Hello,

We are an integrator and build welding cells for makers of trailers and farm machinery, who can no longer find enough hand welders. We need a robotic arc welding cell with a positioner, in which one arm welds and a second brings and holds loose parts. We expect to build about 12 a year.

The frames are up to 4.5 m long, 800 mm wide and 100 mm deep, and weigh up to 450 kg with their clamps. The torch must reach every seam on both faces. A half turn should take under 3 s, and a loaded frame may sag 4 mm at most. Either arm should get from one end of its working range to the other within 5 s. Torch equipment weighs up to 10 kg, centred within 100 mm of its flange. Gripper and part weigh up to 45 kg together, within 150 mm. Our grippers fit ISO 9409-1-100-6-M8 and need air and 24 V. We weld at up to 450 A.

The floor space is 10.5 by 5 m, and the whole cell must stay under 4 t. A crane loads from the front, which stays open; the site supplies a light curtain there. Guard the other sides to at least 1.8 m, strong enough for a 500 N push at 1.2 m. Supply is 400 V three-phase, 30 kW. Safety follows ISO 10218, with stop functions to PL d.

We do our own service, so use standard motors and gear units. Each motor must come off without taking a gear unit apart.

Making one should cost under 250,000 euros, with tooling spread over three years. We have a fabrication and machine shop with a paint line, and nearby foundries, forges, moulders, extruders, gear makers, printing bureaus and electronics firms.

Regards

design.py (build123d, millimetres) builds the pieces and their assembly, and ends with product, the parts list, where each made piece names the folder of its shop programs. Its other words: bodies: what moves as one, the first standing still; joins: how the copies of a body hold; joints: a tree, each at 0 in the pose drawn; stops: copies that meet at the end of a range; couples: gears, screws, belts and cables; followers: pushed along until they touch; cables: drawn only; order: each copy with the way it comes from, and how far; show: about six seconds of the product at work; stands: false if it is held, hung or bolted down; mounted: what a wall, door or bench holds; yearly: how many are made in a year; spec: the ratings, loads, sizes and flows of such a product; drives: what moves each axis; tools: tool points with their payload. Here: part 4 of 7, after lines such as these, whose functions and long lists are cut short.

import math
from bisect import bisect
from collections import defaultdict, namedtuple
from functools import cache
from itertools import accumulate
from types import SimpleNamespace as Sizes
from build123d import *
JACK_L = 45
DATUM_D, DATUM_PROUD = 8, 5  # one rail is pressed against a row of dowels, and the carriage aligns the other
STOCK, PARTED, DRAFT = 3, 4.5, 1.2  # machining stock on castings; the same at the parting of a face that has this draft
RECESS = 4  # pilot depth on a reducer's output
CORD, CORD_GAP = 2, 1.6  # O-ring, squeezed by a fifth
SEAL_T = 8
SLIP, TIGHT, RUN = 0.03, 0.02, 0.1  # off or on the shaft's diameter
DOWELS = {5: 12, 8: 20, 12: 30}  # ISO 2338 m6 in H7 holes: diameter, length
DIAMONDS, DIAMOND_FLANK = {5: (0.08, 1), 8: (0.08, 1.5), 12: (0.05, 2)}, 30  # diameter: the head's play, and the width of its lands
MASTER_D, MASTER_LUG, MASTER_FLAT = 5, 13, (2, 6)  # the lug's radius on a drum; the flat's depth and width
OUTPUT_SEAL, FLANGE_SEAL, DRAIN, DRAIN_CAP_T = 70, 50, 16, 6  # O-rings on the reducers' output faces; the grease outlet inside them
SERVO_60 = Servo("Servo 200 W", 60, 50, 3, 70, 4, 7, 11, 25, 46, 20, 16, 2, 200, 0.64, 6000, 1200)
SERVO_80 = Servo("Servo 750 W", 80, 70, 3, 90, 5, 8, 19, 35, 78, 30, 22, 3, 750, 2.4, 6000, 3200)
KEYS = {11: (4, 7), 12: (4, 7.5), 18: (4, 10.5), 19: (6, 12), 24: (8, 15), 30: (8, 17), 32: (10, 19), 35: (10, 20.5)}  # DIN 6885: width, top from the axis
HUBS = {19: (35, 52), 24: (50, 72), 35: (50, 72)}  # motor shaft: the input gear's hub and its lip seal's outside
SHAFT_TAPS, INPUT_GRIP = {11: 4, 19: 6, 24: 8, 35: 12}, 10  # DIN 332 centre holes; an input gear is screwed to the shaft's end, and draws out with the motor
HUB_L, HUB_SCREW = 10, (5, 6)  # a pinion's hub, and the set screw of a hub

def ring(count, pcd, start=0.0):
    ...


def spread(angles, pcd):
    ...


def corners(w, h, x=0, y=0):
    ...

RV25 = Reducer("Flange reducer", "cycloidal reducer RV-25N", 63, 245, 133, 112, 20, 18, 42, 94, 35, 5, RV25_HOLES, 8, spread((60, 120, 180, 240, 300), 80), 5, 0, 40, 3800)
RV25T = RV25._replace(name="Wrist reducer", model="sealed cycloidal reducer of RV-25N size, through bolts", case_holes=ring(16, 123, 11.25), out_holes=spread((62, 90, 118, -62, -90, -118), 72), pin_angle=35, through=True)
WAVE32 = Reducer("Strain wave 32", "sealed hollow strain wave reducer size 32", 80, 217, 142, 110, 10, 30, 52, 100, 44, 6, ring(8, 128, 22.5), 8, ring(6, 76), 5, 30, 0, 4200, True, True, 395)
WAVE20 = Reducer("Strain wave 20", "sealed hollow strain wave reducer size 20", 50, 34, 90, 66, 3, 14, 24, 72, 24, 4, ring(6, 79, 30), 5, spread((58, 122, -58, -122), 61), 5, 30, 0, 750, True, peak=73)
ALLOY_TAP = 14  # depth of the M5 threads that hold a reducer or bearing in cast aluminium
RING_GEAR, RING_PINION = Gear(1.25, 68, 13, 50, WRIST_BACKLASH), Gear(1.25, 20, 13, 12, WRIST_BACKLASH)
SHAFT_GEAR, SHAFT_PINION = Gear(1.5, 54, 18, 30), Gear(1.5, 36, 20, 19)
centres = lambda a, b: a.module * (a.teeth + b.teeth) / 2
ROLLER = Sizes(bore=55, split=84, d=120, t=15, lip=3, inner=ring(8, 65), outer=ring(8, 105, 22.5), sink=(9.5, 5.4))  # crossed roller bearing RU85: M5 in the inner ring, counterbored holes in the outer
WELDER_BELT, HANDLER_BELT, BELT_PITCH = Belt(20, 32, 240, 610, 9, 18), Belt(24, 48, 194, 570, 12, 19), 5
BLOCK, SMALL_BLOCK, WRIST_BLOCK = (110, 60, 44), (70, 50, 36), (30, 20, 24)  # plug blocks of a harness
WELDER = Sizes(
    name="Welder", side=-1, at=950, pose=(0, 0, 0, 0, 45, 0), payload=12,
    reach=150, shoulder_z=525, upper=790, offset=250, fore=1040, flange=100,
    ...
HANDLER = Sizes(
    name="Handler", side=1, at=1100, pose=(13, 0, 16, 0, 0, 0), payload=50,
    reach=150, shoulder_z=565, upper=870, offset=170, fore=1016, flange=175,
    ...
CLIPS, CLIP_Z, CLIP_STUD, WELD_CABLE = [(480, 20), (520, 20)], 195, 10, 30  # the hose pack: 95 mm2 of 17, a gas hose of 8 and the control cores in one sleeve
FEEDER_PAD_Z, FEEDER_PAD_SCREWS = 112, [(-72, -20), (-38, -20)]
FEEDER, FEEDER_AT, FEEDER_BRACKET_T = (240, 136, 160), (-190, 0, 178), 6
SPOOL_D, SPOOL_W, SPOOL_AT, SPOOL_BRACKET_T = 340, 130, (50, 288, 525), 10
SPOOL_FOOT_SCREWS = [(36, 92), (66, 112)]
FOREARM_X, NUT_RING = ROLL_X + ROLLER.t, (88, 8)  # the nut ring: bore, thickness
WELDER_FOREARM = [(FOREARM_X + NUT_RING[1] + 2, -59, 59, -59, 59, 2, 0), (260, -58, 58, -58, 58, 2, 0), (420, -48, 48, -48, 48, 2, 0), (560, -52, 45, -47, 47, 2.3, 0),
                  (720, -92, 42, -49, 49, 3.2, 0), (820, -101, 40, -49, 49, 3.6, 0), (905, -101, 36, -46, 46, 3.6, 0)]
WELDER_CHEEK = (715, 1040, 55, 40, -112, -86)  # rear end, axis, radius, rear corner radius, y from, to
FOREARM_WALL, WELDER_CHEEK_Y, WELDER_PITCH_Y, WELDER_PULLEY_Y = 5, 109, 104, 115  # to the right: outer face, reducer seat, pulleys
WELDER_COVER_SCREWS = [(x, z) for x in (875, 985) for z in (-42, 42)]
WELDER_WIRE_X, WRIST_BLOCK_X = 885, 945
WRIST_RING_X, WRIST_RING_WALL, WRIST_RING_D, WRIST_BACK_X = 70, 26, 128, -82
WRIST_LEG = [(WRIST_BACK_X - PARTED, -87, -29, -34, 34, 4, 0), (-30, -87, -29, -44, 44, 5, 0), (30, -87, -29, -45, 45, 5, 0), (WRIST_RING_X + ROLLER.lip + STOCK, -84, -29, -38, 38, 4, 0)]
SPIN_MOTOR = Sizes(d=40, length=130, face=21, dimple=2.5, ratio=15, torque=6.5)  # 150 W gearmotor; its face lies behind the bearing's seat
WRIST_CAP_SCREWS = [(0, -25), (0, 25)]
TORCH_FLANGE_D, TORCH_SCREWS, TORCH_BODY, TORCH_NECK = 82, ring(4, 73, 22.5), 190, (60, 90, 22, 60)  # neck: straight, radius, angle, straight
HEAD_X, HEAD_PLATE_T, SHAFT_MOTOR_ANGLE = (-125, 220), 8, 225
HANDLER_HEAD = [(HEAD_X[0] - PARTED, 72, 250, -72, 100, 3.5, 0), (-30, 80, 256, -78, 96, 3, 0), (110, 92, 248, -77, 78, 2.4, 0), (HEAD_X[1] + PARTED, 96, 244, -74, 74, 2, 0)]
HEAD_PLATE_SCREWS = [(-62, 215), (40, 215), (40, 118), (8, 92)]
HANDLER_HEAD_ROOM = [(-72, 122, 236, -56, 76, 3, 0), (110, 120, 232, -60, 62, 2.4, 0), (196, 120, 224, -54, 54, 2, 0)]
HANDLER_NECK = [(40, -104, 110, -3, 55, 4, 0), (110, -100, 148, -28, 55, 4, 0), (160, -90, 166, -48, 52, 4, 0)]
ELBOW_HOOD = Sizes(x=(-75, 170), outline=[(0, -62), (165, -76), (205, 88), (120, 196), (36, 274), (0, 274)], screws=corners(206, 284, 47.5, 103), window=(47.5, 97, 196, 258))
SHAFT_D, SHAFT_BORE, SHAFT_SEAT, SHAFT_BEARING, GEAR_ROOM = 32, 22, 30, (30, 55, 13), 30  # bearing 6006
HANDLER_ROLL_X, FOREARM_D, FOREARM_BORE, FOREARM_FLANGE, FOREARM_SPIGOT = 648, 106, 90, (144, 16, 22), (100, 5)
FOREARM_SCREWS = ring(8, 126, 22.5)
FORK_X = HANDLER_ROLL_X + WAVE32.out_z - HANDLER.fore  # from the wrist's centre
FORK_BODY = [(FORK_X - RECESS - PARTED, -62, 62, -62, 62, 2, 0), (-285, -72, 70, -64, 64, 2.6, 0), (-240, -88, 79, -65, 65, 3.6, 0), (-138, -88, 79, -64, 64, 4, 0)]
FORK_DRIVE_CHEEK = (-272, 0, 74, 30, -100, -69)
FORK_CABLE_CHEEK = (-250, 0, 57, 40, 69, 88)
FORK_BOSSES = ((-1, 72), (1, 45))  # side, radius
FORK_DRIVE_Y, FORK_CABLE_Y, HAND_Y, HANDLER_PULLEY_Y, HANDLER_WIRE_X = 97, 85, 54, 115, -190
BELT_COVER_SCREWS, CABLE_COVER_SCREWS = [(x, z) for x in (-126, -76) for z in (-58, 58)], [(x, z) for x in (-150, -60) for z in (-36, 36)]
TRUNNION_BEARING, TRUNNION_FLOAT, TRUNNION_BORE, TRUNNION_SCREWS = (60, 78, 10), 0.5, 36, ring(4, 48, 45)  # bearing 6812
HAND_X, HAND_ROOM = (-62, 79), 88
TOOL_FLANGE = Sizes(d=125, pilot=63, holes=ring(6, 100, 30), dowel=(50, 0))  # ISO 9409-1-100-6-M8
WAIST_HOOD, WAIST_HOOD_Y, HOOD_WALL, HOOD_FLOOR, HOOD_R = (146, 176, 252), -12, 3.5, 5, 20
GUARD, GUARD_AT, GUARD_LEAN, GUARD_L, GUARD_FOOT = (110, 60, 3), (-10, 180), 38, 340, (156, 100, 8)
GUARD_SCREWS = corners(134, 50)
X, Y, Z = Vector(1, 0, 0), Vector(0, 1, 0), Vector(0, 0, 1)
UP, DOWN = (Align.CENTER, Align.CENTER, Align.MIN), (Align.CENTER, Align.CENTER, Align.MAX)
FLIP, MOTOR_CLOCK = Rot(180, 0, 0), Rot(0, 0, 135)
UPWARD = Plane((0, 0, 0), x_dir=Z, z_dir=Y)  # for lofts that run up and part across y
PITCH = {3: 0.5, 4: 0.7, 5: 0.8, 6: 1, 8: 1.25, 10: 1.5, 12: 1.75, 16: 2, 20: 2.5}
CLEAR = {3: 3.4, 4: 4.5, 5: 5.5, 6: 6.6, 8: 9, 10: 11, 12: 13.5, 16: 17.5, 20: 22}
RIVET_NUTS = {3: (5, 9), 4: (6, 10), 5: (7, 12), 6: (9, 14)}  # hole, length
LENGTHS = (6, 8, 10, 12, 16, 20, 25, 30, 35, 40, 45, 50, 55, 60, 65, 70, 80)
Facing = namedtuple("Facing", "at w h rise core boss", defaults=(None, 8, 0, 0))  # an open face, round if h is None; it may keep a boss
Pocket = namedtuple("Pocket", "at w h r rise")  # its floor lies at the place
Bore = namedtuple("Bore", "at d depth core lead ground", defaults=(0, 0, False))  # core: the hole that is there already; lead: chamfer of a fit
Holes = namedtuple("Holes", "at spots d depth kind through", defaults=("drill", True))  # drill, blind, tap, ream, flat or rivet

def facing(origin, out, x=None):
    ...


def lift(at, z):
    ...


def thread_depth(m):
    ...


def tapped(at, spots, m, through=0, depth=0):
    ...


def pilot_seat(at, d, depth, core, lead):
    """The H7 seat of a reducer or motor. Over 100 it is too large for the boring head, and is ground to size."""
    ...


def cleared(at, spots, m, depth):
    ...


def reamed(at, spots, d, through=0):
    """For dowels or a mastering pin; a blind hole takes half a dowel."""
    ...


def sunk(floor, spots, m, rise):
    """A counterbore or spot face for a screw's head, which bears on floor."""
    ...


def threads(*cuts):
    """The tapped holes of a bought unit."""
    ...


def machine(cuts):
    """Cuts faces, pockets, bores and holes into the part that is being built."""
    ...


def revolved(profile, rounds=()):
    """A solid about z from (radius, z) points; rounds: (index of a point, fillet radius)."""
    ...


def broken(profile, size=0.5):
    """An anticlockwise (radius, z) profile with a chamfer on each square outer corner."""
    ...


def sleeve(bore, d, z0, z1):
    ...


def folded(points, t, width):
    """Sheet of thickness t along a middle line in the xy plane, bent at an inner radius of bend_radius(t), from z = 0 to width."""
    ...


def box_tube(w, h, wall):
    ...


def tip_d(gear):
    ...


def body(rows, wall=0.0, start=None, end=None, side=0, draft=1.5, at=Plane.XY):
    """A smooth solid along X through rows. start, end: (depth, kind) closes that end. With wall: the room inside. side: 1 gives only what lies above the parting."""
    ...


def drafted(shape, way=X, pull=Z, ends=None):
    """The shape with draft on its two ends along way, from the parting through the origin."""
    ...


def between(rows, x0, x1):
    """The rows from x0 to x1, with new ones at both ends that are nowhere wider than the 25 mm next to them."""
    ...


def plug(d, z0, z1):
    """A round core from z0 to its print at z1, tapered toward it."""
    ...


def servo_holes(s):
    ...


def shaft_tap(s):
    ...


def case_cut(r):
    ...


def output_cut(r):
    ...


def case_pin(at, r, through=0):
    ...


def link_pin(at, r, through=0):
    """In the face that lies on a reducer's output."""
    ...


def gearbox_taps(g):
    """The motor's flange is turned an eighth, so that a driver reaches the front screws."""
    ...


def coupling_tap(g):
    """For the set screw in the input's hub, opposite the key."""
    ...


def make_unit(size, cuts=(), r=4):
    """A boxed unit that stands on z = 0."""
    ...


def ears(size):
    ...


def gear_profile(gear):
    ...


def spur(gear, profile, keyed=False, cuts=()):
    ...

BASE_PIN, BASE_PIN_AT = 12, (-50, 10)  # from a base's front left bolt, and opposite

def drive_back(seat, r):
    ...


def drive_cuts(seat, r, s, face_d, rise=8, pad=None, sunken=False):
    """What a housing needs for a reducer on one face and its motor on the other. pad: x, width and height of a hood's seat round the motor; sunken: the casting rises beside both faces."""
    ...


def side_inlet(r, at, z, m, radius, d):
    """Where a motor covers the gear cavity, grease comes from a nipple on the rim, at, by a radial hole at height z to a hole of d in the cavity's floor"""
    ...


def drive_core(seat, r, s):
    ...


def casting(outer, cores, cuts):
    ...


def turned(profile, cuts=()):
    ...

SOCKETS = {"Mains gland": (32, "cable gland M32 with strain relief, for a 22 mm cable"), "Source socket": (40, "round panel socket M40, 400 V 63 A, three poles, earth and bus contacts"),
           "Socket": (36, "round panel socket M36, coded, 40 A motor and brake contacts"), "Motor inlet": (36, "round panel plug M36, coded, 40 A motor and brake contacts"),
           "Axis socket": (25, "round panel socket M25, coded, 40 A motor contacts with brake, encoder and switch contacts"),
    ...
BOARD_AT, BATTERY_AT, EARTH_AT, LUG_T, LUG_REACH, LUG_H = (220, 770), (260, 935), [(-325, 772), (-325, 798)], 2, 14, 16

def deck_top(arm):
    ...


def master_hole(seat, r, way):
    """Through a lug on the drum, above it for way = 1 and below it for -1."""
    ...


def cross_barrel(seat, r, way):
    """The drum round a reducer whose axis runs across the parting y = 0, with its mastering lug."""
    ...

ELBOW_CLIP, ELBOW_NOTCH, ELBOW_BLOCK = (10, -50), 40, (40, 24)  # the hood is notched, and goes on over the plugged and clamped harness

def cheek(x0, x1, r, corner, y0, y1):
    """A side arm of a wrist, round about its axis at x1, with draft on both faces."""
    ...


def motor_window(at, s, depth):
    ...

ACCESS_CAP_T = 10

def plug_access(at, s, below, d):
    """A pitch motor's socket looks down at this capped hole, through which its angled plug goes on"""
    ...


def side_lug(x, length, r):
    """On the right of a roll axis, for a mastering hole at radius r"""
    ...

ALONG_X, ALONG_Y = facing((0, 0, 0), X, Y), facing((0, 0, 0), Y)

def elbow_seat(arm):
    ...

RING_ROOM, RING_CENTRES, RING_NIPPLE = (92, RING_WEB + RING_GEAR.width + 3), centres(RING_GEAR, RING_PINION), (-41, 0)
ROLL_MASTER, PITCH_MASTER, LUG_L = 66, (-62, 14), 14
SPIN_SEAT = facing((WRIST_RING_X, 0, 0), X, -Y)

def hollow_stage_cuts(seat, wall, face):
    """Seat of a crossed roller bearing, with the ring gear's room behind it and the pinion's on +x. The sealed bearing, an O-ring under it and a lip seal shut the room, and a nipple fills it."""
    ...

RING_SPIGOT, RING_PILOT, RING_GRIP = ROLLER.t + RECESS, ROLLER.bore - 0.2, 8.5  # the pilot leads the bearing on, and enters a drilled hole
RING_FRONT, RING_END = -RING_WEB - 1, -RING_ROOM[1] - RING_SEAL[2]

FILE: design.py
PITCH_MOTOR_X = WELDER.fore - WELDER_BELT.span


def welder_forearm_body():
    with BuildPart() as part:
        add(drafted(body(WELDER_FOREARM, end=(14, "flat"))))
        add(cheek(*WELDER_CHEEK))
        add(drafted(ALONG_X * revolved(sleeve(0, 80, FOREARM_X - STOCK, FOREARM_X + 16))))
        add(side_lug(WELDER_FOREARM[0][0] + 2, LUG_L, ROLL_MASTER))
    return part.part


def welder_forearm_cores():
    with BuildPart() as core:
        add(body(between(WELDER_FOREARM, FOREARM_X + 16, WELDER_FOREARM[-1][0]), FOREARM_WALL, (20, "flat"), (14, "flat")))
        add(ALONG_X * plug(RING_GEAR.bore, FOREARM_X + 40, FOREARM_X - 35))
        add(ALONG_X * plug(54, 870, 945))
        add(facing((PITCH_MOTOR_X, 0, 0), -Y) * plug(58, 60, 140))
    return [core.part]


FOREARM_ROOT = facing((FOREARM_X, 0, 0), -X, -Z)
WELDER_SIDE = facing((0, -WELDER_CHEEK_Y, 0), -Y, X)
WELDER_PITCH_SEAT = facing((WELDER.fore, -WELDER_PITCH_Y, 0), Y, X)
WELDER_FOREARM_CUTS = [Facing(WELDER_SIDE * Pos(905, 0), 400, 120), *motor_window(WELDER_SIDE * Pos(PITCH_MOTOR_X, 0), SERVO_60, 36), tapped(WELDER_SIDE, WELDER_COVER_SCREWS, 4), tapped(WELDER_SIDE * Pos(WRIST_BLOCK_X, 0), ears(WRIST_BLOCK), 4),
                       Holes(WELDER_SIDE, [(WELDER_WIRE_X - 8, 0)], 24, 22, "flat", False), Pocket(facing((FOREARM_X - 20, 43, 0), -Y, X), 40, 110, 11, 90),
                       Bore(lift(WELDER_PITCH_SEAT, 19), WAVE20.d + 2, 19), Bore(WELDER_PITCH_SEAT, WAVE20.pilot, WELDER_CHEEK_Y - WELDER_PITCH_Y + 1, 0, 0.5),
                       cleared(WELDER_PITCH_SEAT, WAVE20.case_holes, 4, WELDER_CHEEK_Y - WELDER_PITCH_Y), case_pin(WELDER_PITCH_SEAT, WAVE20, WELDER_CHEEK_Y - WELDER_PITCH_Y),
                       reamed(WELDER_SIDE * Pos(WELDER.fore, 0), [PITCH_MASTER], MASTER_D, WELDER_CHEEK_Y + WELDER_CHEEK[5])]
FOREARM_ACCESS = plug_access(WELDER_SIDE * Pos(PITCH_MOTOR_X, 0), SERVO_60, 49, 36)
FOREARM_DRAINS = [Holes(facing((x, 57, 0), Y), [(0, 0)], 8.5, depth) for x, depth in ((310, 114), (PITCH_MOTOR_X, 29))]  # the mill's plate holds it by these
FOREARM_ROOT_CUTS = [Holes(FOREARM_ROOT, [(0, 0)], ROLLER.bore, 24), tapped(FOREARM_ROOT, ROLLER.inner, 5, depth=13), reamed(lift(FOREARM_ROOT, FOREARM_X - WELDER_FOREARM[0][0]), [(0, ROLL_MASTER)], MASTER_D, LUG_L + 2)]


def make_welder_forearm():
    return casting(welder_forearm_body(), welder_forearm_cores(), [*WELDER_FOREARM_CUTS, *FOREARM_DRAINS, *FOREARM_ROOT_CUTS, FOREARM_ACCESS])


def welder_wrist_body():
    back, front, r = WRIST_RING_X - WRIST_RING_WALL - STOCK, WRIST_RING_X + ROLLER.lip + PARTED, WRIST_RING_D / 2
    with BuildPart() as part:
        add(drafted(ALONG_X * revolved(sleeve(0, 2 * r, back, front), [(1, 5)])))
        add(drafted(body(WRIST_LEG)))
    return part.part


def welder_wrist_cores():
    return [ALONG_X * (plug(RING_GEAR.bore - 3, 60, 10) + plug(RING_GEAR.bore - 3, 60, 105))]


# The J6 motor's flying lead lies in a groove while the motor slides in, and crosses the pitch reducer's fast input in a tube that stands with the wrist.
# Its crimped contacts go into their plug under the belt cover
LEAD_GROOVE = 8
PITCH_LINER, PITCH_LINER_Y = (10, 1), RING_CENTRES + SPIN_MOTOR.d / 2 + 0.5
PITCH_LINER_L = WELDER_PULLEY_Y + WELDER_BELT.width + 4 - PITCH_LINER_Y


def liner(d, wall, length):
    return turned(sleeve(d - 2 * wall, d, 0, length))


def make_pitch_liner():
    return liner(*PITCH_LINER, PITCH_LINER_L)


def make_cable_sleeve():
    """Lines a ring gear's bore."""
    return turned(broken(sleeve(RING_GEAR.bore - 3, RING_GEAR.bore + TIGHT, RING_END, RING_SPIGOT)))


WRIST_HUB = facing((0, WAVE20.out_z - RECESS - WELDER_PITCH_Y, 0), -Y, X)
WRIST_BACK = facing((WRIST_BACK_X, -RING_CENTRES, 0), -X, Y)
WRIST_INSIDE_Y, SET_SCREW_X, SET_SCREW_Z = -34, 32, 46
SET_SCREW_PLACES = [facing((SET_SCREW_X, -RING_CENTRES, side * SET_SCREW_Z), Z * side) for side in (1, -1)]
WELDER_WRIST_CUTS = [Facing(WRIST_HUB, 190, 100), Bore(WRIST_HUB, WAVE20.out_d, RECESS, 0, 0.5), cleared(lift(WRIST_HUB, -RECESS), WAVE20.out_holes, 5, 52), Holes(lift(WRIST_HUB, -RECESS), [(0, 0)], PITCH_LINER[0] + 0.2, 8),
                     sunk(facing((0, WRIST_INSIDE_Y, 0), Y, X), WAVE20.out_holes, 5, 6), link_pin(lift(WRIST_HUB, -RECESS), WAVE20), reamed(WRIST_HUB, [PITCH_MASTER], MASTER_D),
                     Facing(WRIST_BACK, 70, 76), Holes(WRIST_BACK, [(1 - SPIN_MOTOR.d / 2, 0)], LEAD_GROOVE, LEAD_GROOVE / 2 - WRIST_BACK_X, "flat", False),
                     Holes(WRIST_BACK, [(0, 0)], SPIN_MOTOR.d, WRIST_RING_X - SPIN_MOTOR.face - WRIST_BACK_X, "flat", False), tapped(WRIST_BACK, WRIST_CAP_SCREWS, 4),
                     *hollow_stage_cuts(SPIN_SEAT, WRIST_RING_WALL, 180), tapped(SPIN_SEAT, ROLLER.outer, 5, depth=ALLOY_TAP)]
SET_SCREW_CUTS = [tapped(at, [(0, 0)], 5, SET_SCREW_Z - SPIN_MOTOR.d / 2) for at in SET_SCREW_PLACES]


def make_welder_wrist():
    return casting(welder_wrist_body(), welder_wrist_cores(), WELDER_WRIST_CUTS + SET_SCREW_CUTS)


def make_wrist_cap():
    with BuildPart() as part:
        with BuildSketch():
            RectangleRounded(48, 62, 18)
            with Locations(*WRIST_CAP_SCREWS):
                Circle(CLEAR[4] / 2, mode=Mode.SUBTRACT)
        extrude(amount=3)
    return part.part


def master_flat(face, d):
    """On the rim of a flange, toward -x of its face."""
    return Pocket(face * Pos(MASTER_FLAT[0] - d / 2 - 8, 0, -MASTER_FLAT[1]), 16, 50, 6, MASTER_FLAT[1])


TORCH_FLANGE_T = WELDER.flange - WRIST_RING_X - ROLLER.t
TORCH_FLANGE_PROFILE = broken([(ROLLER.bore / 2, 0), (TORCH_FLANGE_D / 2, 0), (TORCH_FLANGE_D / 2, TORCH_FLANGE_T), (RING_GEAR.bore / 2, TORCH_FLANGE_T), (RING_GEAR.bore / 2, RECESS + 1), (ROLLER.bore / 2, RECESS + 1)])
TORCH_FLANGE_CUTS = [tapped(Pos(0, 0, TORCH_FLANGE_T), ROLLER.inner, 5, TORCH_FLANGE_T), tapped(Pos(0, 0, TORCH_FLANGE_T), TORCH_SCREWS, 4, TORCH_FLANGE_T), master_flat(Pos(0, 0, TORCH_FLANGE_T), TORCH_FLANGE_D)]


def make_torch_flange():
    return turned(TORCH_FLANGE_PROFILE, TORCH_FLANGE_CUTS)


def make_shock_sensor():
    with BuildPart() as part:
        add(revolved([(20, -3), (RING_GEAR.bore / 2 - 0.05, -3), (RING_GEAR.bore / 2 - 0.05, 0), (TORCH_FLANGE_D / 2, 0), (TORCH_FLANGE_D / 2, 8), (31.5, 8), (31.5, 50), (0, 50), (0, 20), (20, 20)]))
        machine([cleared(Pos(0, 0, 8), TORCH_SCREWS, 4, 8)])
    return part.part


def make_torch_body():
    return turned([(0, 50), (31, 50), (31, 118), (27, 126), (0, 126)])


def make_torch_collar():
    return turned([(0, 126), (26, 126), (24, 165), (15, TORCH_BODY), (0, TORCH_BODY)])


@cache
def neck_path():
    straight, radius, bend, tip = TORCH_NECK
    with BuildLine(Plane.XZ) as path:
        run = Line((0, TORCH_BODY), (0, TORCH_BODY + straight))
        run = JernArc((0, TORCH_BODY + straight), (0, 1), radius, -bend)
        Line(run @ 1, run @ 1 + (run % 1) * tip)
    return Wire(path.edges())


def make_torch_neck():
    path = neck_path()
    with BuildPart() as part:
        with BuildSketch(Plane.XY.offset(TORCH_BODY)):
            Circle(9)
        sweep(path=path)
        add(facing(path @ 1, path % 1, Y) * revolved([(0, -48), (12, -48), (12, -12), (9.5, 4), (0.6, 4), (0.6, 14), (0, 14)]))
    return part.part


FEEDER_SCREWS = corners(110, 60, -15, 0)
FEEDER_TAPS = tapped(FLIP, FEEDER_SCREWS, 6)


def make_feeder():
    with BuildPart() as part:
        Box(*FEEDER, align=UP)
        fillet(part.edges().filter_by(lambda e: e.center().Z > 1), 12)
        with Locations((FEEDER[0] / 2, 0, WELDER.offset - FEEDER_AT[2])):
            Cylinder(21, 40, rotation=(0, 90, 0))
        add(Pos(0, 0, FEEDER[2]) * make_unit((FEEDER[0] - 80, FEEDER[1] - 30, 3)))
        machine([FEEDER_TAPS])
    return part.part


BRACKET_W = 104
FEEDER_BRACKET_LINE = [(-24, FEEDER_PAD_Z + FEEDER_BRACKET_T / 2), (-100, FEEDER_PAD_Z + FEEDER_BRACKET_T / 2), (-100, FEEDER_AT[2] - FEEDER_BRACKET_T / 2), (-290, FEEDER_AT[2] - FEEDER_BRACKET_T / 2)]
FEEDER_BLOCK = facing((-205, FEEDER_AT[2] - FEEDER_BRACKET_T, BRACKET_W / 2), -Y, Z)
FEEDER_BRACKET_CUTS = [cleared(facing((0, FEEDER_PAD_Z + FEEDER_BRACKET_T, BRACKET_W / 2), Y, X), FEEDER_PAD_SCREWS, 8, FEEDER_BRACKET_T),
                       cleared(facing((FEEDER_AT[0], FEEDER_AT[2], BRACKET_W / 2), Y, X), FEEDER_SCREWS, 6, FEEDER_BRACKET_T), tapped(FEEDER_BLOCK, ears(SMALL_BLOCK), 5, FEEDER_BRACKET_T)]


def make_feeder_bracket():
    with BuildPart() as part:
        add(folded(FEEDER_BRACKET_LINE, FEEDER_BRACKET_T, BRACKET_W))
        machine(FEEDER_BRACKET_CUTS)
    return part.part


SPOOL_SCREWS, SPOOL_BRACKET_W = [(0, -25), (0, 25)], 70
SPOOL_TAPS = tapped(FLIP, SPOOL_SCREWS, 8)
SPOOL_BRACKET_LINE = [(76, SPOOL_BRACKET_T / 2), (SPOOL_AT[1] - SPOOL_BRACKET_T / 2, SPOOL_BRACKET_T / 2), (SPOOL_AT[1] - SPOOL_BRACKET_T / 2, SPOOL_AT[2] - deck_top(WELDER) + 45)]
SPOOL_BRACKET_CUTS = [cleared(facing((0, SPOOL_BRACKET_T, SPOOL_BRACKET_W / 2 - SPOOL_AT[0]), Y, Z), SPOOL_FOOT_SCREWS, 8, SPOOL_BRACKET_T),
                      cleared(facing((SPOOL_AT[1], SPOOL_AT[2] - deck_top(WELDER), SPOOL_BRACKET_W / 2), X, Z), SPOOL_SCREWS, 8, SPOOL_BRACKET_T)]


def make_spool_bracket():
    with BuildPart() as part:
        add(folded(SPOOL_BRACKET_LINE, SPOOL_BRACKET_T, SPOOL_BRACKET_W))
        machine(SPOOL_BRACKET_CUTS)
    return part.part


def make_spool_case():
    r, mid = SPOOL_D / 2, SPOOL_W / 2
    with BuildPart() as part:
        add(revolved([(0, 0), (r - 6, 0), (r - 3, mid - 4), (r, mid - 4), (r, mid + 4), (r - 3, mid + 4), (r - 6, SPOOL_W), (0, SPOOL_W)], [(1, 14), (6, 14)]))
        add(revolved(sleeve(80, SPOOL_D - 24, 8, SPOOL_W - 8)), mode=Mode.SUBTRACT)
        add(revolved(sleeve(80, 300, 13, SPOOL_W - 14)))
        machine([SPOOL_TAPS])
    return part.part


# ---------------------------------------------------------------- Handler: elbow, forearm and wrist
SHAFT_CENTRES = centres(SHAFT_GEAR, SHAFT_PINION)
SHAFT_MOTOR_AT = Vector(0, *spread([SHAFT_MOTOR_ANGLE], 2 * SHAFT_CENTRES)[0])
HEAD_REAR = facing((HEAD_X[0], 0, 0), -X, -Y)
HEAD_FRONT = facing((HEAD_X[1], 0, HANDLER.offset), X, Y)
SHAFT_SPOT, SHAFT_MOTOR_SPOT = (0, HANDLER.offset), (-SHAFT_MOTOR_AT.Y, HANDLER.offset + SHAFT_MOTOR_AT.Z)
REAR_SCREWS = [(-y, z) for y, z in HEAD_PLATE_SCREWS]
HEAD_PINS = reamed(HEAD_REAR, [(78, 182), (-58, 145)], 5)  # reamed in one holding with the bearing's seat, and in the plate with the motor's: they fix the gears' centres
HEAD_VENTS = Holes(HEAD_REAR * Pos(*SHAFT_SPOT, -GEAR_ROOM), ring(3, 74, 90), 9, 30)  # the mill's plate holds it by these, and they are capped
# The gear room is full of grease. A gasket, the caps, the sealed bearing, a V-ring on the liner and the motor's own seals shut it
GASKET_W, HEAD_NIPPLES = 5, [(-30, 185), (22, 200)]
GASKET_RINGS = ((SHAFT_SPOT, tip_d(SHAFT_GEAR) + 8), (SHAFT_MOTOR_SPOT, SERVO_80.pilot))
TIP_ROOMS = Holes(HEAD_REAR * Pos(*SHAFT_MOTOR_SPOT), [p for p in servo_holes(SERVO_80) if (Vector(p) + SHAFT_MOTOR_SPOT - SHAFT_SPOT).length > tip_d(SHAFT_GEAR) / 2], 6, 2, "flat", False)  # for the J4 motor's screws


def handler_elbow_body():
    with BuildPart() as part:
        add(cross_barrel(elbow_seat(HANDLER), HANDLER.elbow, -1))
        add(body(HANDLER_NECK, at=UPWARD))
        add(drafted(body(HANDLER_HEAD, at=Plane.XZ), pull=Y))
    return part.part


def handler_elbow_cores():
    axis = Pos(0, 0, HANDLER.offset) * ALONG_X
    with BuildPart() as room:
        add(body(HANDLER_HEAD_ROOM, start=(16, "flat"), end=(8, "flat"), at=Plane.XZ))
        add(axis * plug(FOREARM_SPIGOT[0] - 2 * STOCK, 180, HEAD_X[1] + 35))
        add(axis * plug(44, -50, HEAD_X[0] - 35))
    return [room.part, drive_core(elbow_seat(HANDLER), HANDLER.elbow, HANDLER.elbow_servo)]


HANDLER_ELBOW_CUTS = [*drive_cuts(elbow_seat(HANDLER), HANDLER.elbow, HANDLER.elbow_servo, HANDLER.elbow.d + 22, 70, sunken=True),
                      Facing(HEAD_REAR * Pos(14, 160), 190, 196), Bore(HEAD_REAR * Pos(*SHAFT_SPOT), tip_d(SHAFT_GEAR) + 8, GEAR_ROOM, 38), Bore(HEAD_REAR * Pos(*SHAFT_MOTOR_SPOT), tip_d(SHAFT_PINION) + 7, GEAR_ROOM),
                      Bore(HEAD_REAR * Pos(*SHAFT_SPOT, -GEAR_ROOM), SHAFT_BEARING[1] + SLIP, SHAFT_BEARING[2], 38, 0.5), tapped(HEAD_REAR, REAR_SCREWS, 8), HEAD_VENTS, TIP_ROOMS, HEAD_PINS,
                      *(Bore(HEAD_REAR * Pos(*spot), d + 2 * GASKET_W + 1, CORD_GAP, d - 10) for spot, d in GASKET_RINGS),
                      Facing(HEAD_FRONT, 160, 160), Bore(HEAD_FRONT, FOREARM_SPIGOT[0], FOREARM_SPIGOT[1] + 1, 88, 0.8), tapped(HEAD_FRONT, FOREARM_SCREWS, 8), master_hole(elbow_seat(HANDLER), HANDLER.elbow, -1)]


def make_handler_elbow():
    return casting(handler_elbow_body(), handler_elbow_cores(), HANDLER_ELBOW_CUTS)


# The J5 and J6 leads cross the fast roll shaft in a tube that stands with the elbow; its far end lies in a bush in the fork
ROLL_LINER, LINER_BUSH = (18, 1), (48, 10)
ROLL_LINER_L = HANDLER.fore + FORK_X + LINER_BUSH[1] + 2 - HEAD_X[0] + HEAD_PLATE_T
LINER_BUSH_PROFILE = broken(sleeve(ROLL_LINER[0] + 0.4, LINER_BUSH[0] - RUN, 0, LINER_BUSH[1] - RUN), 1)


def make_roll_liner():
    return liner(*ROLL_LINER, ROLL_LINER_L)


def make_liner_bush():
    return turned(LINER_BUSH_PROFILE)


def make_head_gasket():
    with BuildPart() as part:
        with BuildSketch():
            for width, mode in ((GASKET_W, Mode.ADD), (0, Mode.SUBTRACT)):
                for spot, d in GASKET_RINGS:
                    with Locations(spot):
                        Circle(d / 2 + width, mode=mode)
        extrude(amount=CORD)
    return part.part


def make_v_ring():
    """Stands on the head plate; its lip presses on the roll shaft's end, and its bore is stretched by 3 % on the liner."""
    r, lip = ROLL_LINER[0] / 2 - 0.25, SHAFT_X[0] - HEAD_X[0] + 0.4
    return turned([(r, 0), (r + 4, 0), (r + 3, 3), (r + 1.5, 3), (r + 4.5, lip), (r + 3.5, lip), (r, 3)])


HEAD_PLATE_PORT, HEAD_PORT_D = (126, 135), 30
TOOL_SOCKETS = {"Air coupling": (126, 174), "Tool socket": (126, 210)}  # a gripper's hose and lead plug in here
HEAD_PLATE_CUTS = [Holes(Pos(0, 0, HEAD_PLATE_T), [SHAFT_MOTOR_SPOT], SERVO_80.pilot, HEAD_PLATE_T, "ream"), reamed(Pos(0, 0, HEAD_PLATE_T), HEAD_PINS.spots, HEAD_PINS.d, HEAD_PLATE_T),
                   tapped(Pos(0, 0, HEAD_PLATE_T), [ELBOW_CLIP], 6, HEAD_PLATE_T), tapped(Pos(*SHAFT_MOTOR_SPOT, HEAD_PLATE_T), servo_holes(SERVO_80), 5, HEAD_PLATE_T),
                   tapped(Pos(0, 0, HEAD_PLATE_T), ELBOW_HOOD.screws, 5, HEAD_PLATE_T), tapped(Pos(*ELBOW_BLOCK, HEAD_PLATE_T), ears(BLOCK), 5, HEAD_PLATE_T), tapped(Pos(0, 0, HEAD_PLATE_T), HEAD_NIPPLES, 6, HEAD_PLATE_T)]


def make_head_plate():
    (x0, x1), (_, y0), (_, y1) = ELBOW_HOOD.x, ELBOW_HOOD.outline[0], ELBOW_HOOD.outline[-1]
    with BuildPart() as part:
        with BuildSketch():
            with Locations(((x0 + x1) / 2, (y0 + y1) / 2)):
                RectangleRounded(x1 - x0, y1 - y0, HOOD_R)
            with Locations(*REAR_SCREWS):
                Circle(CLEAR[8] / 2, mode=Mode.SUBTRACT)
            with Locations(SHAFT_SPOT):
                Circle(ROLL_LINER[0] / 2 + 0.15, mode=Mode.SUBTRACT)
            with Locations(HEAD_PLATE_PORT):
                Circle(HEAD_PORT_D / 2, mode=Mode.SUBTRACT)
            for name, spot in TOOL_SOCKETS.items():
                with Locations(spot):
                    Circle(SOCKETS[name][0] / 2 + 0.25, mode=Mode.SUBTRACT)
        extrude(amount=HEAD_PLATE_T)
        machine(HEAD_PLATE_CUTS)
    return part.part

SHAFT_X = (HEAD_X[0] + GEAR_ROOM - SHAFT_GEAR.width - 6, HANDLER_ROLL_X - WAVE32.back - 1)
SHAFT_L, SHAFT_STEP = SHAFT_X[1] - SHAFT_X[0], SHAFT_GEAR.width + 6 + SHAFT_BEARING[2]
SHAFT_PROFILE = broken([(SHAFT_BORE / 2, 0), ((SHAFT_SEAT - SLIP) / 2, 0), ((SHAFT_SEAT - SLIP) / 2, SHAFT_STEP), (SHAFT_D / 2, SHAFT_STEP), (SHAFT_D / 2, SHAFT_L - SHAFT_STEP),
                        ((SHAFT_SEAT - SLIP) / 2, SHAFT_L - SHAFT_STEP), ((SHAFT_SEAT - SLIP) / 2, SHAFT_L), (SHAFT_BORE / 2, SHAFT_L)], 0.4)
KEY_L = 18
KEY_SEATS = [facing((KEYS[SHAFT_SEAT][1] - 4.5, 0, z), X, Z) for z in (KEY_L / 2 + 3, SHAFT_L - KEY_L / 2 - 4)]
SHAFT_CUTS = [Pocket(at, KEY_L, KEYS[SHAFT_SEAT][0] - TIGHT, KEYS[SHAFT_SEAT][0] / 2 - TIGHT, 3) for at in KEY_SEATS]  # P9


def make_roll_shaft():
    return turned(SHAFT_PROFILE, SHAFT_CUTS)


SHAFT_GEAR_PROFILE = broken([(SHAFT_GEAR.bore / 2, 0), (tip_d(SHAFT_GEAR) / 2, 0), (tip_d(SHAFT_GEAR) / 2, SHAFT_GEAR.width), (19, SHAFT_GEAR.width), (19, SHAFT_GEAR.width + 6), (SHAFT_GEAR.bore / 2, SHAFT_GEAR.width + 6)])


def make_shaft_gear():
    return spur(SHAFT_GEAR, SHAFT_GEAR_PROFILE, True)


def make_shaft_pinion():
    return spur(SHAFT_PINION, gear_profile(SHAFT_PINION), True)


FORK_MASTER = 79  # clear of the roll reducer


def handler_forearm_body():
    x0, x1, r, (flange, root_t, nose_t), (spigot, step) = HEAD_X[1], HANDLER_ROLL_X, FOREARM_D / 2, FOREARM_FLANGE, FOREARM_SPIGOT
    with BuildPart() as part:
        add(drafted(ALONG_X * revolved([(0, x0 - step - PARTED), (spigot / 2 + STOCK, x0 - step - PARTED), (spigot / 2 + STOCK, x0 - PARTED), (flange / 2, x0 - 2), (flange / 2, x0 + root_t + 2), (r, x0 + root_t + PARTED),
                                        (r - 2, x1 - 90), (r, x1 - nose_t - PARTED), (flange / 2, x1 - nose_t - 2), (flange / 2, x1 + PARTED), (0, x1 + PARTED)], [(5, 3), (7, 3)])))
        add(side_lug(x1 - 2 - LUG_L, LUG_L, FORK_MASTER))
    return part.part


def handler_forearm_cores():
    r = FOREARM_BORE / 2
    return [ALONG_X * revolved([(0, HEAD_X[1] - 42), (r, HEAD_X[1] - 40), (r, HANDLER_ROLL_X + 36), (0, HANDLER_ROLL_X + 38)])]


FOREARM_FOOT, FOREARM_NOSE = facing((HEAD_X[1], 0, 0), -X, Y), facing((HANDLER_ROLL_X, 0, 0), X, Y)
HANDLER_FOREARM_CUTS = [Facing(lift(FOREARM_FOOT, FOREARM_SPIGOT[1]), 120, core=80), Facing(FOREARM_FOOT, 150, rise=FOREARM_SPIGOT[1] + 1, boss=FOREARM_SPIGOT[0] - SLIP), cleared(FOREARM_FOOT, FOREARM_SCREWS, 8, FOREARM_FLANGE[1]),
                        Facing(FOREARM_NOSE, 150, core=80), pilot_seat(FOREARM_NOSE, WAVE32.pilot, WAVE32.back + CORD_GAP, 84, 0.8), cleared(FOREARM_NOSE, WAVE32.case_holes, 6, FOREARM_FLANGE[2]),
                        case_pin(FOREARM_NOSE, WAVE32), reamed(FOREARM_NOSE, [(-FORK_MASTER, 0)], MASTER_D, LUG_L + 2),
                        *(Facing(lift(end * FLIP, t), FOREARM_FLANGE[0] + 6, core=FOREARM_BORE, boss=FOREARM_D + 4) for end, t in zip((FOREARM_FOOT, FOREARM_NOSE), FOREARM_FLANGE[1:]))]


def make_handler_forearm():
    return casting(handler_forearm_body(), handler_forearm_cores(), HANDLER_FOREARM_CUTS)


def fork_body():
    with BuildPart() as part:
        add(drafted(body(FORK_BODY, end=(14, "flat"))))
        add(cheek(*FORK_DRIVE_CHEEK))
        add(cheek(*FORK_CABLE_CHEEK))
        add(side_lug(FORK_X - RECESS + 2, LUG_L, FORK_MASTER))
        for side, r in FORK_BOSSES:
            add(drafted(facing((0, 0, 0), Y * side) * revolved([(0, HAND_Y + 2), (r - 2, HAND_Y + 2), (r, HAND_Y + 22), (0, HAND_Y + 22)]), Y))
    return part.part


def fork_cores():
    with BuildPart() as core:
        add(body(between(FORK_BODY, FORK_X + 17, FORK_BODY[-1][0]), 7, (16, "flat"), (14, "flat")))
        add(ALONG_X * plug(40, FORK_X + 40, FORK_X - 40))
        add(facing((-HANDLER_BELT.span, 0, 0), -Y) * plug(78, 50, 130))
    return [core.part]


FORK_ROOT = facing((FORK_X - RECESS, 0, 0), -X, Y)
FORK_DRIVE, FORK_CABLE = facing((0, -FORK_DRIVE_Y, 0), -Y, X), facing((0, FORK_CABLE_Y, 0), Y, X)
HANDLER_PITCH_Y = HAND_Y - RECESS + RV25T.out_z
FORK_STEP = FORK_DRIVE_Y - HANDLER_PITCH_Y + RV25T.flange
FORK_PITCH_PIN, FORK_ROOT_PIN, HAND_MASTER = case_pin(lift(FORK_DRIVE, -FORK_STEP), RV25T), link_pin(lift(FORK_ROOT, -RECESS), WAVE32), (49, 0)
FORK_CUTS = [Facing(FORK_DRIVE * Pos(-98, 0), 360, 160), Bore(FORK_DRIVE, RV25T.d + 2, FORK_STEP), pilot_seat(lift(FORK_DRIVE, -FORK_STEP), RV25T.pilot, 20, 0, 0.8), tapped(lift(FORK_DRIVE, -FORK_STEP), RV25T.case_holes, 5, depth=ALLOY_TAP),
             *motor_window(FORK_DRIVE * Pos(-HANDLER_BELT.span, 0), SERVO_80, 42), tapped(FORK_DRIVE, BELT_COVER_SCREWS, 4),
             Facing(FORK_CABLE * Pos(-96, 0), 320, 124), Bore(FORK_CABLE, TRUNNION_BEARING[1], TRUNNION_BEARING[2] + TRUNNION_FLOAT, 0, 0.5), Bore(lift(FORK_CABLE, -TRUNNION_BEARING[2]), TRUNNION_BEARING[1] - 4, 24),
             Holes(FORK_CABLE, [(HANDLER_WIRE_X, 0)], 30, 22, "flat", False), tapped(FORK_CABLE, CABLE_COVER_SCREWS, 4),
             Facing(FORK_ROOT, 134, 134), Bore(FORK_ROOT, WAVE32.out_d, RECESS, 34, 0.8), Bore(lift(FORK_ROOT, -RECESS), *LINER_BUSH, 34, 0.5), tapped(lift(FORK_ROOT, -RECESS), WAVE32.out_holes, 8),
             FORK_PITCH_PIN, FORK_ROOT_PIN, reamed(FORK_ROOT, [(-FORK_MASTER, 0)], MASTER_D, LUG_L + 2), reamed(FORK_CABLE, [HAND_MASTER], MASTER_D, FORK_CABLE_Y - FORK_CABLE_CHEEK[4])]
FORK_ACCESS = plug_access(FORK_DRIVE * Pos(-HANDLER_BELT.span, 0), SERVO_80, 65, 45)


def make_fork():
    return casting(fork_body(), fork_cores(), [*FORK_CUTS, FORK_ACCESS])


def hand_body():
    x0, x1 = HAND_X
    with BuildPart() as part:
        add(drafted(ALONG_X * revolved([(0, x0 - 1), (51, x0 - 1), (52, 10), (RV25.d / 2, 56), (RV25.d / 2, x1 + PARTED), (0, x1 + PARTED)], [(1, 20), (2, 30), (3, 20)])))
        add(facing((0, 0, 0), Y) * revolved([(0, -HAND_Y - 8), (54, -HAND_Y - 8), (54, 0), (34, 0), (34, HAND_Y + 8), (0, HAND_Y + 8)]))
    return drafted(part.part, Y, ends=(-HAND_Y - PARTED, HAND_Y + PARTED))


def hand_cores():
    r = HAND_ROOM / 2
    return [ALONG_X * revolved([(0, HAND_X[0] + 6), (r, HAND_X[0] + 7), (r, HAND_X[1] + 36), (0, HAND_X[1] + 38)], [(1, 14)])]


HAND_DRIVE, HAND_CABLE, HAND_FRONT = facing((0, -HAND_Y, 0), -Y, X), facing((0, HAND_Y, 0), Y, X), facing((HAND_X[1], 0, 0), X, Y)
HAND_PIN, ADAPTER_PINS = link_pin(lift(HAND_DRIVE, -RECESS), RV25T), reamed(HAND_FRONT, ring(2, 108, 90), 5)
HAND_CUTS = [Facing(HAND_DRIVE * Pos(14, 0), 150, 116, rise=5), Bore(HAND_DRIVE, RV25T.out_d, RECESS, 0, 0.8), tapped(lift(HAND_DRIVE, -RECESS), RV25T.out_holes, 8, depth=14),
             Facing(HAND_CABLE * Pos(24, 0), 130, 90, rise=5), Bore(HAND_CABLE, TRUNNION_BEARING[0], 3, 0, 0.5), Holes(lift(HAND_CABLE, -3), [(0, 0)], TRUNNION_BORE, 13, "flat", False), tapped(lift(HAND_CABLE, -3), TRUNNION_SCREWS, 4, 12),
             Facing(HAND_FRONT, 140, 140), Pocket(lift(HAND_FRONT, -18), SERVO_80.side + 4, SERVO_80.side + 4, 12, 18), tapped(HAND_FRONT, RV25.case_holes, 5, depth=ALLOY_TAP),
             HAND_PIN, ADAPTER_PINS, reamed(HAND_CABLE, [HAND_MASTER], MASTER_D)]


def make_hand():
    return casting(hand_body(), hand_cores(), HAND_CUTS)


TRUNNION_L, TRUNNION_HEAD, TRUNNION_COLLAR = FORK_CABLE_Y - HAND_Y + 3, 3, TRUNNION_BEARING[0] + 5
TRUNNION_PROFILE = broken([(TRUNNION_BORE / 2, -TRUNNION_L), ((TRUNNION_BEARING[0] - TIGHT) / 2, -TRUNNION_L), ((TRUNNION_BEARING[0] - TIGHT) / 2, 0), (TRUNNION_COLLAR / 2, 0), (TRUNNION_COLLAR / 2, TRUNNION_HEAD), (TRUNNION_BORE / 2, TRUNNION_HEAD)])
TRUNNION_CUTS = [cleared(Pos(0, 0, TRUNNION_HEAD), TRUNNION_SCREWS, 4, TRUNNION_L + TRUNNION_HEAD), sunk(Pos(0, 0, -4), TRUNNION_SCREWS, 4, TRUNNION_HEAD + 4)]


def make_trunnion():
    return turned(TRUNNION_PROFILE, TRUNNION_CUTS)


ADAPTER_STEPS = list(accumulate((-RV25.wall, SERVO_80.nose + CORD_GAP, SEAL_T + 1)))
ADAPTER_PROFILE = broken([(SERVO_80.pilot / 2, -RV25.wall), (RV25.d / 2, -RV25.wall), (RV25.d / 2, 0), (RV25.pilot / 2, 0), (RV25.pilot / 2, -RV25.back - CORD_GAP), (23, -RV25.back - CORD_GAP),
                          (23, ADAPTER_STEPS[2]), (HUBS[19][1] / 2, ADAPTER_STEPS[2]), (HUBS[19][1] / 2, ADAPTER_STEPS[1]), (SERVO_80.pilot / 2, ADAPTER_STEPS[1])])
ADAPTER_CUTS = [cleared(lift(FLIP, RV25.wall), RV25.case_holes, 5, RV25.wall), tapped(lift(FLIP, RV25.wall), servo_holes(SERVO_80), 5),
                ADAPTER_PINS._replace(at=lift(FLIP, RV25.wall)), case_pin(lift(FLIP, RV25.wall), RV25, RV25.wall)]
ADAPTER_INLET = side_inlet(RV25, (0, -RV25.d / 2), -27, 6, 42, 8)


def make_flange_adapter():
    return turned(ADAPTER_PROFILE, ADAPTER_CUTS + ADAPTER_INLET)


TOOL_FLANGE_T, TOOL_FLANGE_GRIP = HANDLER.flange - HAND_X[1] - RV25.wall - RV25.out_z + RECESS, 5
TOOL_FLANGE_PROFILE = broken([(RV25.out_d / 2, 0), (TOOL_FLANGE.d / 2, 0), (TOOL_FLANGE.d / 2, TOOL_FLANGE_T), (TOOL_FLANGE.pilot / 2, TOOL_FLANGE_T), (TOOL_FLANGE.pilot / 2, TOOL_FLANGE_T - 6),
                              (DRAIN / 2, TOOL_FLANGE_T - 6), (DRAIN / 2, RECESS + CORD_GAP), (FLANGE_SEAL / 2, RECESS + CORD_GAP), (FLANGE_SEAL / 2, RECESS), (RV25.out_d / 2, RECESS)])
TOOL_FACE = Pos(0, 0, TOOL_FLANGE_T)
TOOL_FLANGE_CUTS = [cleared(TOOL_FACE, RV25.out_holes, 8, TOOL_FLANGE_T - RECESS), sunk(Pos(0, 0, RECESS + TOOL_FLANGE_GRIP), RV25.out_holes, 8, TOOL_FLANGE_T - RECESS - TOOL_FLANGE_GRIP),
                    tapped(TOOL_FACE, TOOL_FLANGE.holes, 8, depth=9), Holes(TOOL_FACE, [TOOL_FLANGE.dowel], 8, 8, "ream", False),
                    link_pin(TOOL_FACE, RV25, TOOL_FLANGE_T - RECESS), master_flat(TOOL_FACE * Rot(0, 0, -90), TOOL_FLANGE.d)]


def make_tool_flange():
    return turned(TOOL_FLANGE_PROFILE, TOOL_FLANGE_CUTS)


GUARD_CLIP, GUARD_PORT_Z = facing((GUARD[0] / 2 - GUARD[2], 0, GUARD_L - 12), -X, Z), 50
GUARD_CUTS = [Holes(facing((-GUARD[0] / 2, 0, GUARD_PORT_Z), -X), [(0, 0)], 40, GUARD[2]), cleared(lift(GUARD_CLIP * FLIP, GUARD[2]), [(0, 0)], 6, GUARD[2])]


def make_guard():
    """The leaning duct that takes the harness up beside the shoulder."""
    with BuildPart() as part:
        extrude(Plane.XY.offset(-60) * box_tube(*GUARD), GUARD_L + 60)
        split(bisect_by=Plane(Rot(GUARD_LEAN, 0, 0)))
        machine(GUARD_CUTS)
    return part.part


def make_guard_foot():
    with BuildPart() as part:
        with BuildSketch():
            RectangleRounded(*GUARD_FOOT[:2], 12)
            with Locations(*GUARD_SCREWS):
                Circle(CLEAR[8] / 2, mode=Mode.SUBTRACT)
        extrude(amount=GUARD_FOOT[2])
    return part.part


# ---------------------------------------------------------------- Putting it together
PLACES, BODIES, BOUGHT = defaultdict(list), defaultdict(list, floor=[]), {}
JOINS, JOINTS, COUPLES, FOLLOWERS, DRIVES, STOPS, MOUNTED, TOOLS = [], [], [], [], [], [], [], []
GEAR_YIELD, WAVE_YIELD, SERVO_PEAK = 0.85, 0.75, 3
YELLOW, ORANGE, BLUE, GREY, LIGHT, DARK, BLACK = (f"{colour} paint" for colour in ("#d8d41c", "#c47608", "#2c4468", "#77797c", "#c4c6c8", "#46484c", "#1c1c1e"))


def xyz(v):
    return [round(c, 4) for c in v]


def normal(at):
    return Plane(at).z_dir


def place(name, at, body):
    PLACES[name].append(at)
    BODIES[body].append(f"{name}-{len(PLACES[name])}")
    return BODIES[body][-1]


def buy(name, sold, finish=None, grams=None, material="steel", taps=None):
    BOUGHT[name] = {key: value for key, value in dict(bought=sold, finish=finish, grams=grams and round(grams), material=grams and material, threads=taps).items() if value}
    return name


def male(m, pitch, z0, z1):
    return [{"male": True, "d": m, "pitch": pitch, "from": [0, 0, z0], "to": [0, 0, z1]}]


def join(how, to, *others):
    JOINS.extend([other, to, how] for other in others)


def bond(motor, hub):
    """A small keyed hub that comes out with its motor slides on with retaining compound, since a press would load the motor's bearings."""
    join("glue", motor[1], hub)


def hinge(name, on, at, **more):
    """A hinge about the z of at; the body that it moves has its name."""
    JOINTS.append({"name": name, "type": "hinge", "on": on, "moves": name, "at": xyz(at.position), "axis": xyz(normal(at)), **more})
    return name


def couple(follows, drive, ratio, between, **more):
    COUPLES.append({"follows": follows, "drive": drive, **({"ratio": ratio} if ratio else {}), "between": between, **more})


def drive(joint, motor, torque, limit, speed, peak=0):
    """torque: the motor's rated torque after the gearing; limit, peak: what the gearing is rated for, to which the amplifier is set."""
    DRIVES.append({"joint": joint, "by": motor[:2], "rated": round(min(torque, limit)), "peak": round(min(SERVO_PEAK * torque, peak or 2.5 * limit)), "speed": speed, "brake": True})


def reducer_name(r):
    return f"{r.model}, {r.ratio}:1, {r.torque} N m"


class Bench:
    """Steps of the order of assembly. A piece comes down the z of its place unless a way is given, and belongs to the bench's body unless another is named."""

    def __init__(self, body):
        self.body, self.steps = body, []

    def step(self, copies, way, travel, then=()):
        """then: further straight moves of its way out."""
        moves = {"path": [xyz(move) for move in (way * travel, *then)]} if then else {"from": xyz(way), "travel": round(travel)}
        self.steps.append({"put": list(copies), **(moves if self.steps else {})})
        return list(copies)

    def each(self, name, places, way=None, travel=40, body=None, then=()):
        return self.step([place(name, at, body or self.body) for at in places], way or normal(places[0]), travel, then)

    def put(self, name, at, way=None, travel=40, body=None, then=()):
        return self.each(name, [at], way, travel, body, then)[0]

    def take(self, name, other, way, travel):
        """What was built aside on another bench goes in as one."""
        self.steps.append({"group": name, "steps": other.steps})
        self.step([f"@{name}"], way, travel)

    def screws(self, at, spots, m, grip, bite=None, body=None, travel=0, then=(), spread_out=0):
        """Class 12.9, with thread locker. Their heads bear on at; each is the longest that goes no more than bite into its thread. spread_out: they come in from the side, from so far out."""
        length = max(n for n in LENGTHS if n <= grip + (bite or thread_depth(m) - 1.5 * PITCH[m]))
        name, places = buy(f"Screw M{m}x{length}", f"ISO4762 M{m}x{length}"), [at * Pos(*p) for p in spots]
        if spread_out:
            return [self.put(name, p, travel=length + 2, body=body, then=[(p.position - at.position).normalized() * spread_out]) for p in places]
        return self.each(name, places, travel=travel or length + 2, body=body, then=then)

    def dowels(self, host, at, cut, body=None, proud=0):
        """Into the holes of cut in the copy host, which lies at at; half of each stands out, or proud."""
        length = DOWELS[cut.d]
        name = buy("Dowel" if cut.d == DATUM_D else f"Dowel {cut.d}", f"ISO2338 {cut.d}x{length}")
        join("press", host, *self.each(name, [at * cut.at * Pos(*p, (proud or length / 2) - length) for p in cut.spots], travel=length, body=body))

    def diamond_pin(self, host, at, cut, body=None, centre=(0, 0)):
        """Into the last hole of cut, with its lands across the line to the pilot or dowel at centre."""
        d, length, (x, y) = cut.d, DOWELS[cut.d], cut.spots[-1]
        sold = f"hardened locating pin {d} x {length}, shank p6, diamond head {d - DIAMONDS[d][0]:g}"
        name, turn = buy("Diamond pin" if d == BASE_PIN else f"Diamond pin {d}", sold, "steel", d ** 3 / 82), math.degrees(math.atan2(y - centre[1], x - centre[0]))
        join("press", host, self.put(name, at * cut.at * Pos(x, y, -length / 2) * Rot(0, 0, turn), travel=length, body=body))

    def pin_pair(self, host, at, cut):
        """A dowel and a diamond pin, into the two holes of cut."""
        self.dowels(host, at, cut._replace(spots=cut.spots[:1]))
        self.diamond_pin(host, at, cut, centre=cut.spots[0])

    def anchors(self, at, spots, m, grip):
        name = buy(f"Anchor M{m}x{grip}", f"chemical floor anchor M{m} with washer and nut", "zinc steel", m ** 3 / 45)
        MOUNTED.extend(self.each(name, [lift(at, grip) * Pos(*p) for p in spots], travel=grip + 5))

    def unit(self, name, at, size, m=5, bite=13, then=()):
        copy = self.put(name, at, travel=20, then=then)
        self.screws(lift(at, 3), ears(size), m, 3, bite, then=then)
        return copy

    def rivet_nuts(self, host, at, cuts, travel=20, then=()):
        """Into the holes for them among the cuts of the copy host, which lies at at."""
        for cut in (cut for cut in cuts if cut.kind == "rivet"):
            m, length = next((m, length) for m, (d, length) in RIVET_NUTS.items() if d == cut.d)
            name = buy(f"Rivet nut M{m}", f"steel rivet nut M{m}, flush head", "zinc steel", m ** 3 / 60, taps=threads(tapped(Pos(), [(0, 0)], m, length)))
            join("crimp", host, *self.each(name, [at * cut.at * Pos(*p) for p in cut.spots], travel=travel, then=then))

    def grommet(self, host, at, d, t):
        join("press", host, self.put(buy(f"Grommet {d}x{t}", f"rubber grommet for a {d} hole", "black rubber", d * (t + 2) / 150, "rubber NBR"), at, travel=t + 5))

    def port_grommet(self, host, at, port):
        sold = f"split membrane grommet for a {port.d} hole and a cable of {port.lead}"
        join("press", host, self.put(buy(f"Split grommet {port.d}", sold, "black rubber", port.d ** 2 / 300, "rubber NBR"), at * port.at, travel=10))

    def clips(self, d, places, body=None, then=()):
        name = buy("Cable clip" if d == WELD_CABLE else f"Harness clip {d}", f"hinged cable clamp {d}, rubber-lined, with M6 stud", "black plastic", d, "PA6", male(6, 1, 0, -CLIP_STUD))
        self.each(name, places, travel=15, body=body, then=then)

    def access_cap(self, host, at, cut):
        sold = f"hollow blanking grommet {cut.d} x {ACCESS_CAP_T} NBR"
        join("press", host, self.put(buy(f"Access cap {cut.d}", sold, "black rubber", cut.d / 8, "rubber NBR"), at * lift(cut.at, -ACCESS_CAP_T) * FLIP, normal(at * cut.at), 20))

    def cap(self, name, d, host, places, body=None):
        join("press", host, *self.each(buy(name, f"sealing cap {d} x {DRAIN_CAP_T} NBR", "black rubber", 1.5, "rubber NBR"), places, travel=60, body=body))

    def drain_cap(self, host, at, body):
        self.cap("Drain cap", DRAIN, host, [at], body)

    def hub_screw(self, at, body, travel=15):
        self.put(buy("Hub screw", "ISO4026 M{}x{}".format(*HUB_SCREW)), at, travel=travel, body=body)

    def jacks(self, at, spots, way=None):
        self.each(buy("Jack screw", f"ISO4026 M16x{JACK_L}"), [lift(at, JACK_L) * Pos(*p) for p in spots], way, JACK_L + 5)

    def ring_nut(self, m, pitch, at, travel, name=None):
        self.put(buy(name or f"Ring nut M{m}", f"ring nut M{m}x{pitch}", "zinc steel", m / 2, taps=[{**male(m, pitch, 0, 6)[0], "male": False}]), at, travel=travel)

    def earth_lug(self, at, t, then=()):
        self.put(buy("Earth lug", "earth ring terminal M5 for 10 mm2, with toothed lock washer", "zinc steel", 4, "brass"), at, then=then)
        self.screws(lift(at, LUG_T), [(0, 0)], 5, LUG_T, t, then=then)

    def nipple(self, at, m=6):
        self.put(buy("Grease nipple" if m == 6 else f"Grease nipple M{m}", f"grease nipple DIN 71412 A M{m}", "zinc steel", m / 2, taps=male(m, PITCH[m], 0, 1 - m)), at, travel=15)

    def o_ring(self, d, at, way=None, body=None):
        return self.put(buy(f"O-ring {d}", f"ORING {d - 2 * CORD}x{CORD}"), at, way, body=body)

    def lip_seal(self, bore, d, at, housing, t=SEAL_T):
        join("press", housing, self.put(buy(f"Lip seal {bore}", f"radial lip seal {bore} x {d} x {t} NBR", "black rubber", d * t / 16, "rubber NBR"), at))

    def socket(self, name, at, t):
        m, sold = SOCKETS[name]
        self.put(buy(name, f"{sold}, IP67", "zinc steel", m * m / 9, "aluminium", male(m, 1.5, 0, -15)), at)
        self.ring_nut(m, 1.5, lift(at * FLIP, t), 14, "Socket nut" if m == 36 else None)

    def servo(self, s, at, rotor, turn=0, way=None):
        """Stator, rotor, brake and encoder of a motor whose shaft turns the body rotor."""
        sold = f"AC servo motor {s.watts} W 400 V, {s.torque} N m, top speed {s.rpm} rpm, with shaft seal, 24 V brake and absolute encoder"
        parts = (("stator", "black paint", 0.62), ("rotor", "steel", 0.22), ("brake", "black paint", 0.13), ("encoder", "#c0201c plastic", 0.03))
        names = [buy(f"{s.name} {part}", sold, finish, share * s.grams, taps=threads(shaft_tap(s)) if part == "rotor" else None) for part, finish, share in parts]
        copies = [place(name, at * Rot(0, 0, turn * (k == 1)), rotor if k == 1 else self.body) for k, name in enumerate(names)]
        return self.step(copies, way or -normal(at), s.reach + 5)

    def servo_screws(self, s, at, bite=None):
        self.screws(lift(at * FLIP, s.flange), servo_holes(s), s.screw, s.flange, bite)

    def reducer(self, r, seat, out_at, out_body, kind=None, in_at=None, in_body=None, taps=None, way=None, travel=60):
        """Case and carrier of a reducer, and its input of this kind where that runs in bearings of its own."""
        parts = (("case", seat, self.body, "blackened steel", 0.28, threads(case_cut(r))), ("carrier", out_at, out_body, "blackened steel", 0.68, threads(output_cut(r))), (kind, in_at, in_body, "steel", 0.04, taps))
        return self.step([place(buy(f"{r.name} {part}", reducer_name(r), finish, share * r.grams, taps=holes), at, body) for part, at, body, finish, share, holes in parts if part], way or normal(seat), travel)

    def gearbox(self, g, at, out_body, turn, rotor):
        sold = f"low-backlash planetary gearbox {g.ratio}:1, flange {g.servo.side}, with keyed hollow input"
        parts = (("case", at, self.body, 0.82, threads(gearbox_taps(g))), ("output", at * Rot(0, 0, turn), out_body, 0.14, None), ("input", at * MOTOR_CLOCK, rotor, 0.04, threads(coupling_tap(g))))
        return self.step([place(buy(f"{g.name} {part}", sold, "blackened steel", share * g.grams, taps=holes), where, body) for part, where, body, share, holes in parts], -normal(at), g.reach)

    def bearing(self, number, size, at, inner_body, outer_body, travel=40):
        sold, grams = f"deep groove ball bearing {number}-2RS, {size[0]} x {size[1]} x {size[2]}", (size[1] ** 2 - size[0] ** 2) * size[2] / 540
        rings = [place(buy(f"Bearing {number} {side} ring", sold, "steel", grams), at, body) for side, body in (("inner", inner_body), ("outer", outer_body))]
        return self.step(rings, normal(at), travel)


def fit_motor_side(bench, housing, r, s, seat, rotor, name, clock):
    """Lip seal and O-ring behind a reducer's seat, then the motor with the reducer's input gear on its shaft; returns these two. clock: where the motor's socket points."""
    back, at, aside = drive_back(seat, r), lift(seat, -r.wall), Bench(bench.body)
    bench.lip_seal(*HUBS[s.shaft], lift(back, -s.nose - CORD_GAP - SEAL_T - 1), housing)
    bench.o_ring(s.pilot, lift(back, -s.nose - CORD_GAP / 2))
    motor = aside.servo(s, at * Rot(0, 0, clock), rotor, -clock)
    gear = aside.put(buy(f"{r.name} input {s.shaft}", reducer_name(r), "steel", 0.04 * r.grams), seat, travel=s.reach, body=rotor)
    aside.screws(lift(at, s.reach + INPUT_GRIP), [(0, 0)], SHAFT_TAPS[s.shaft], INPUT_GRIP, body=rotor, travel=r.wall + r.out_z)
    bench.take(f"{name} motor", aside, normal(back), r.wall + r.out_z)
    bench.servo_screws(s, at)
    return motor, gear
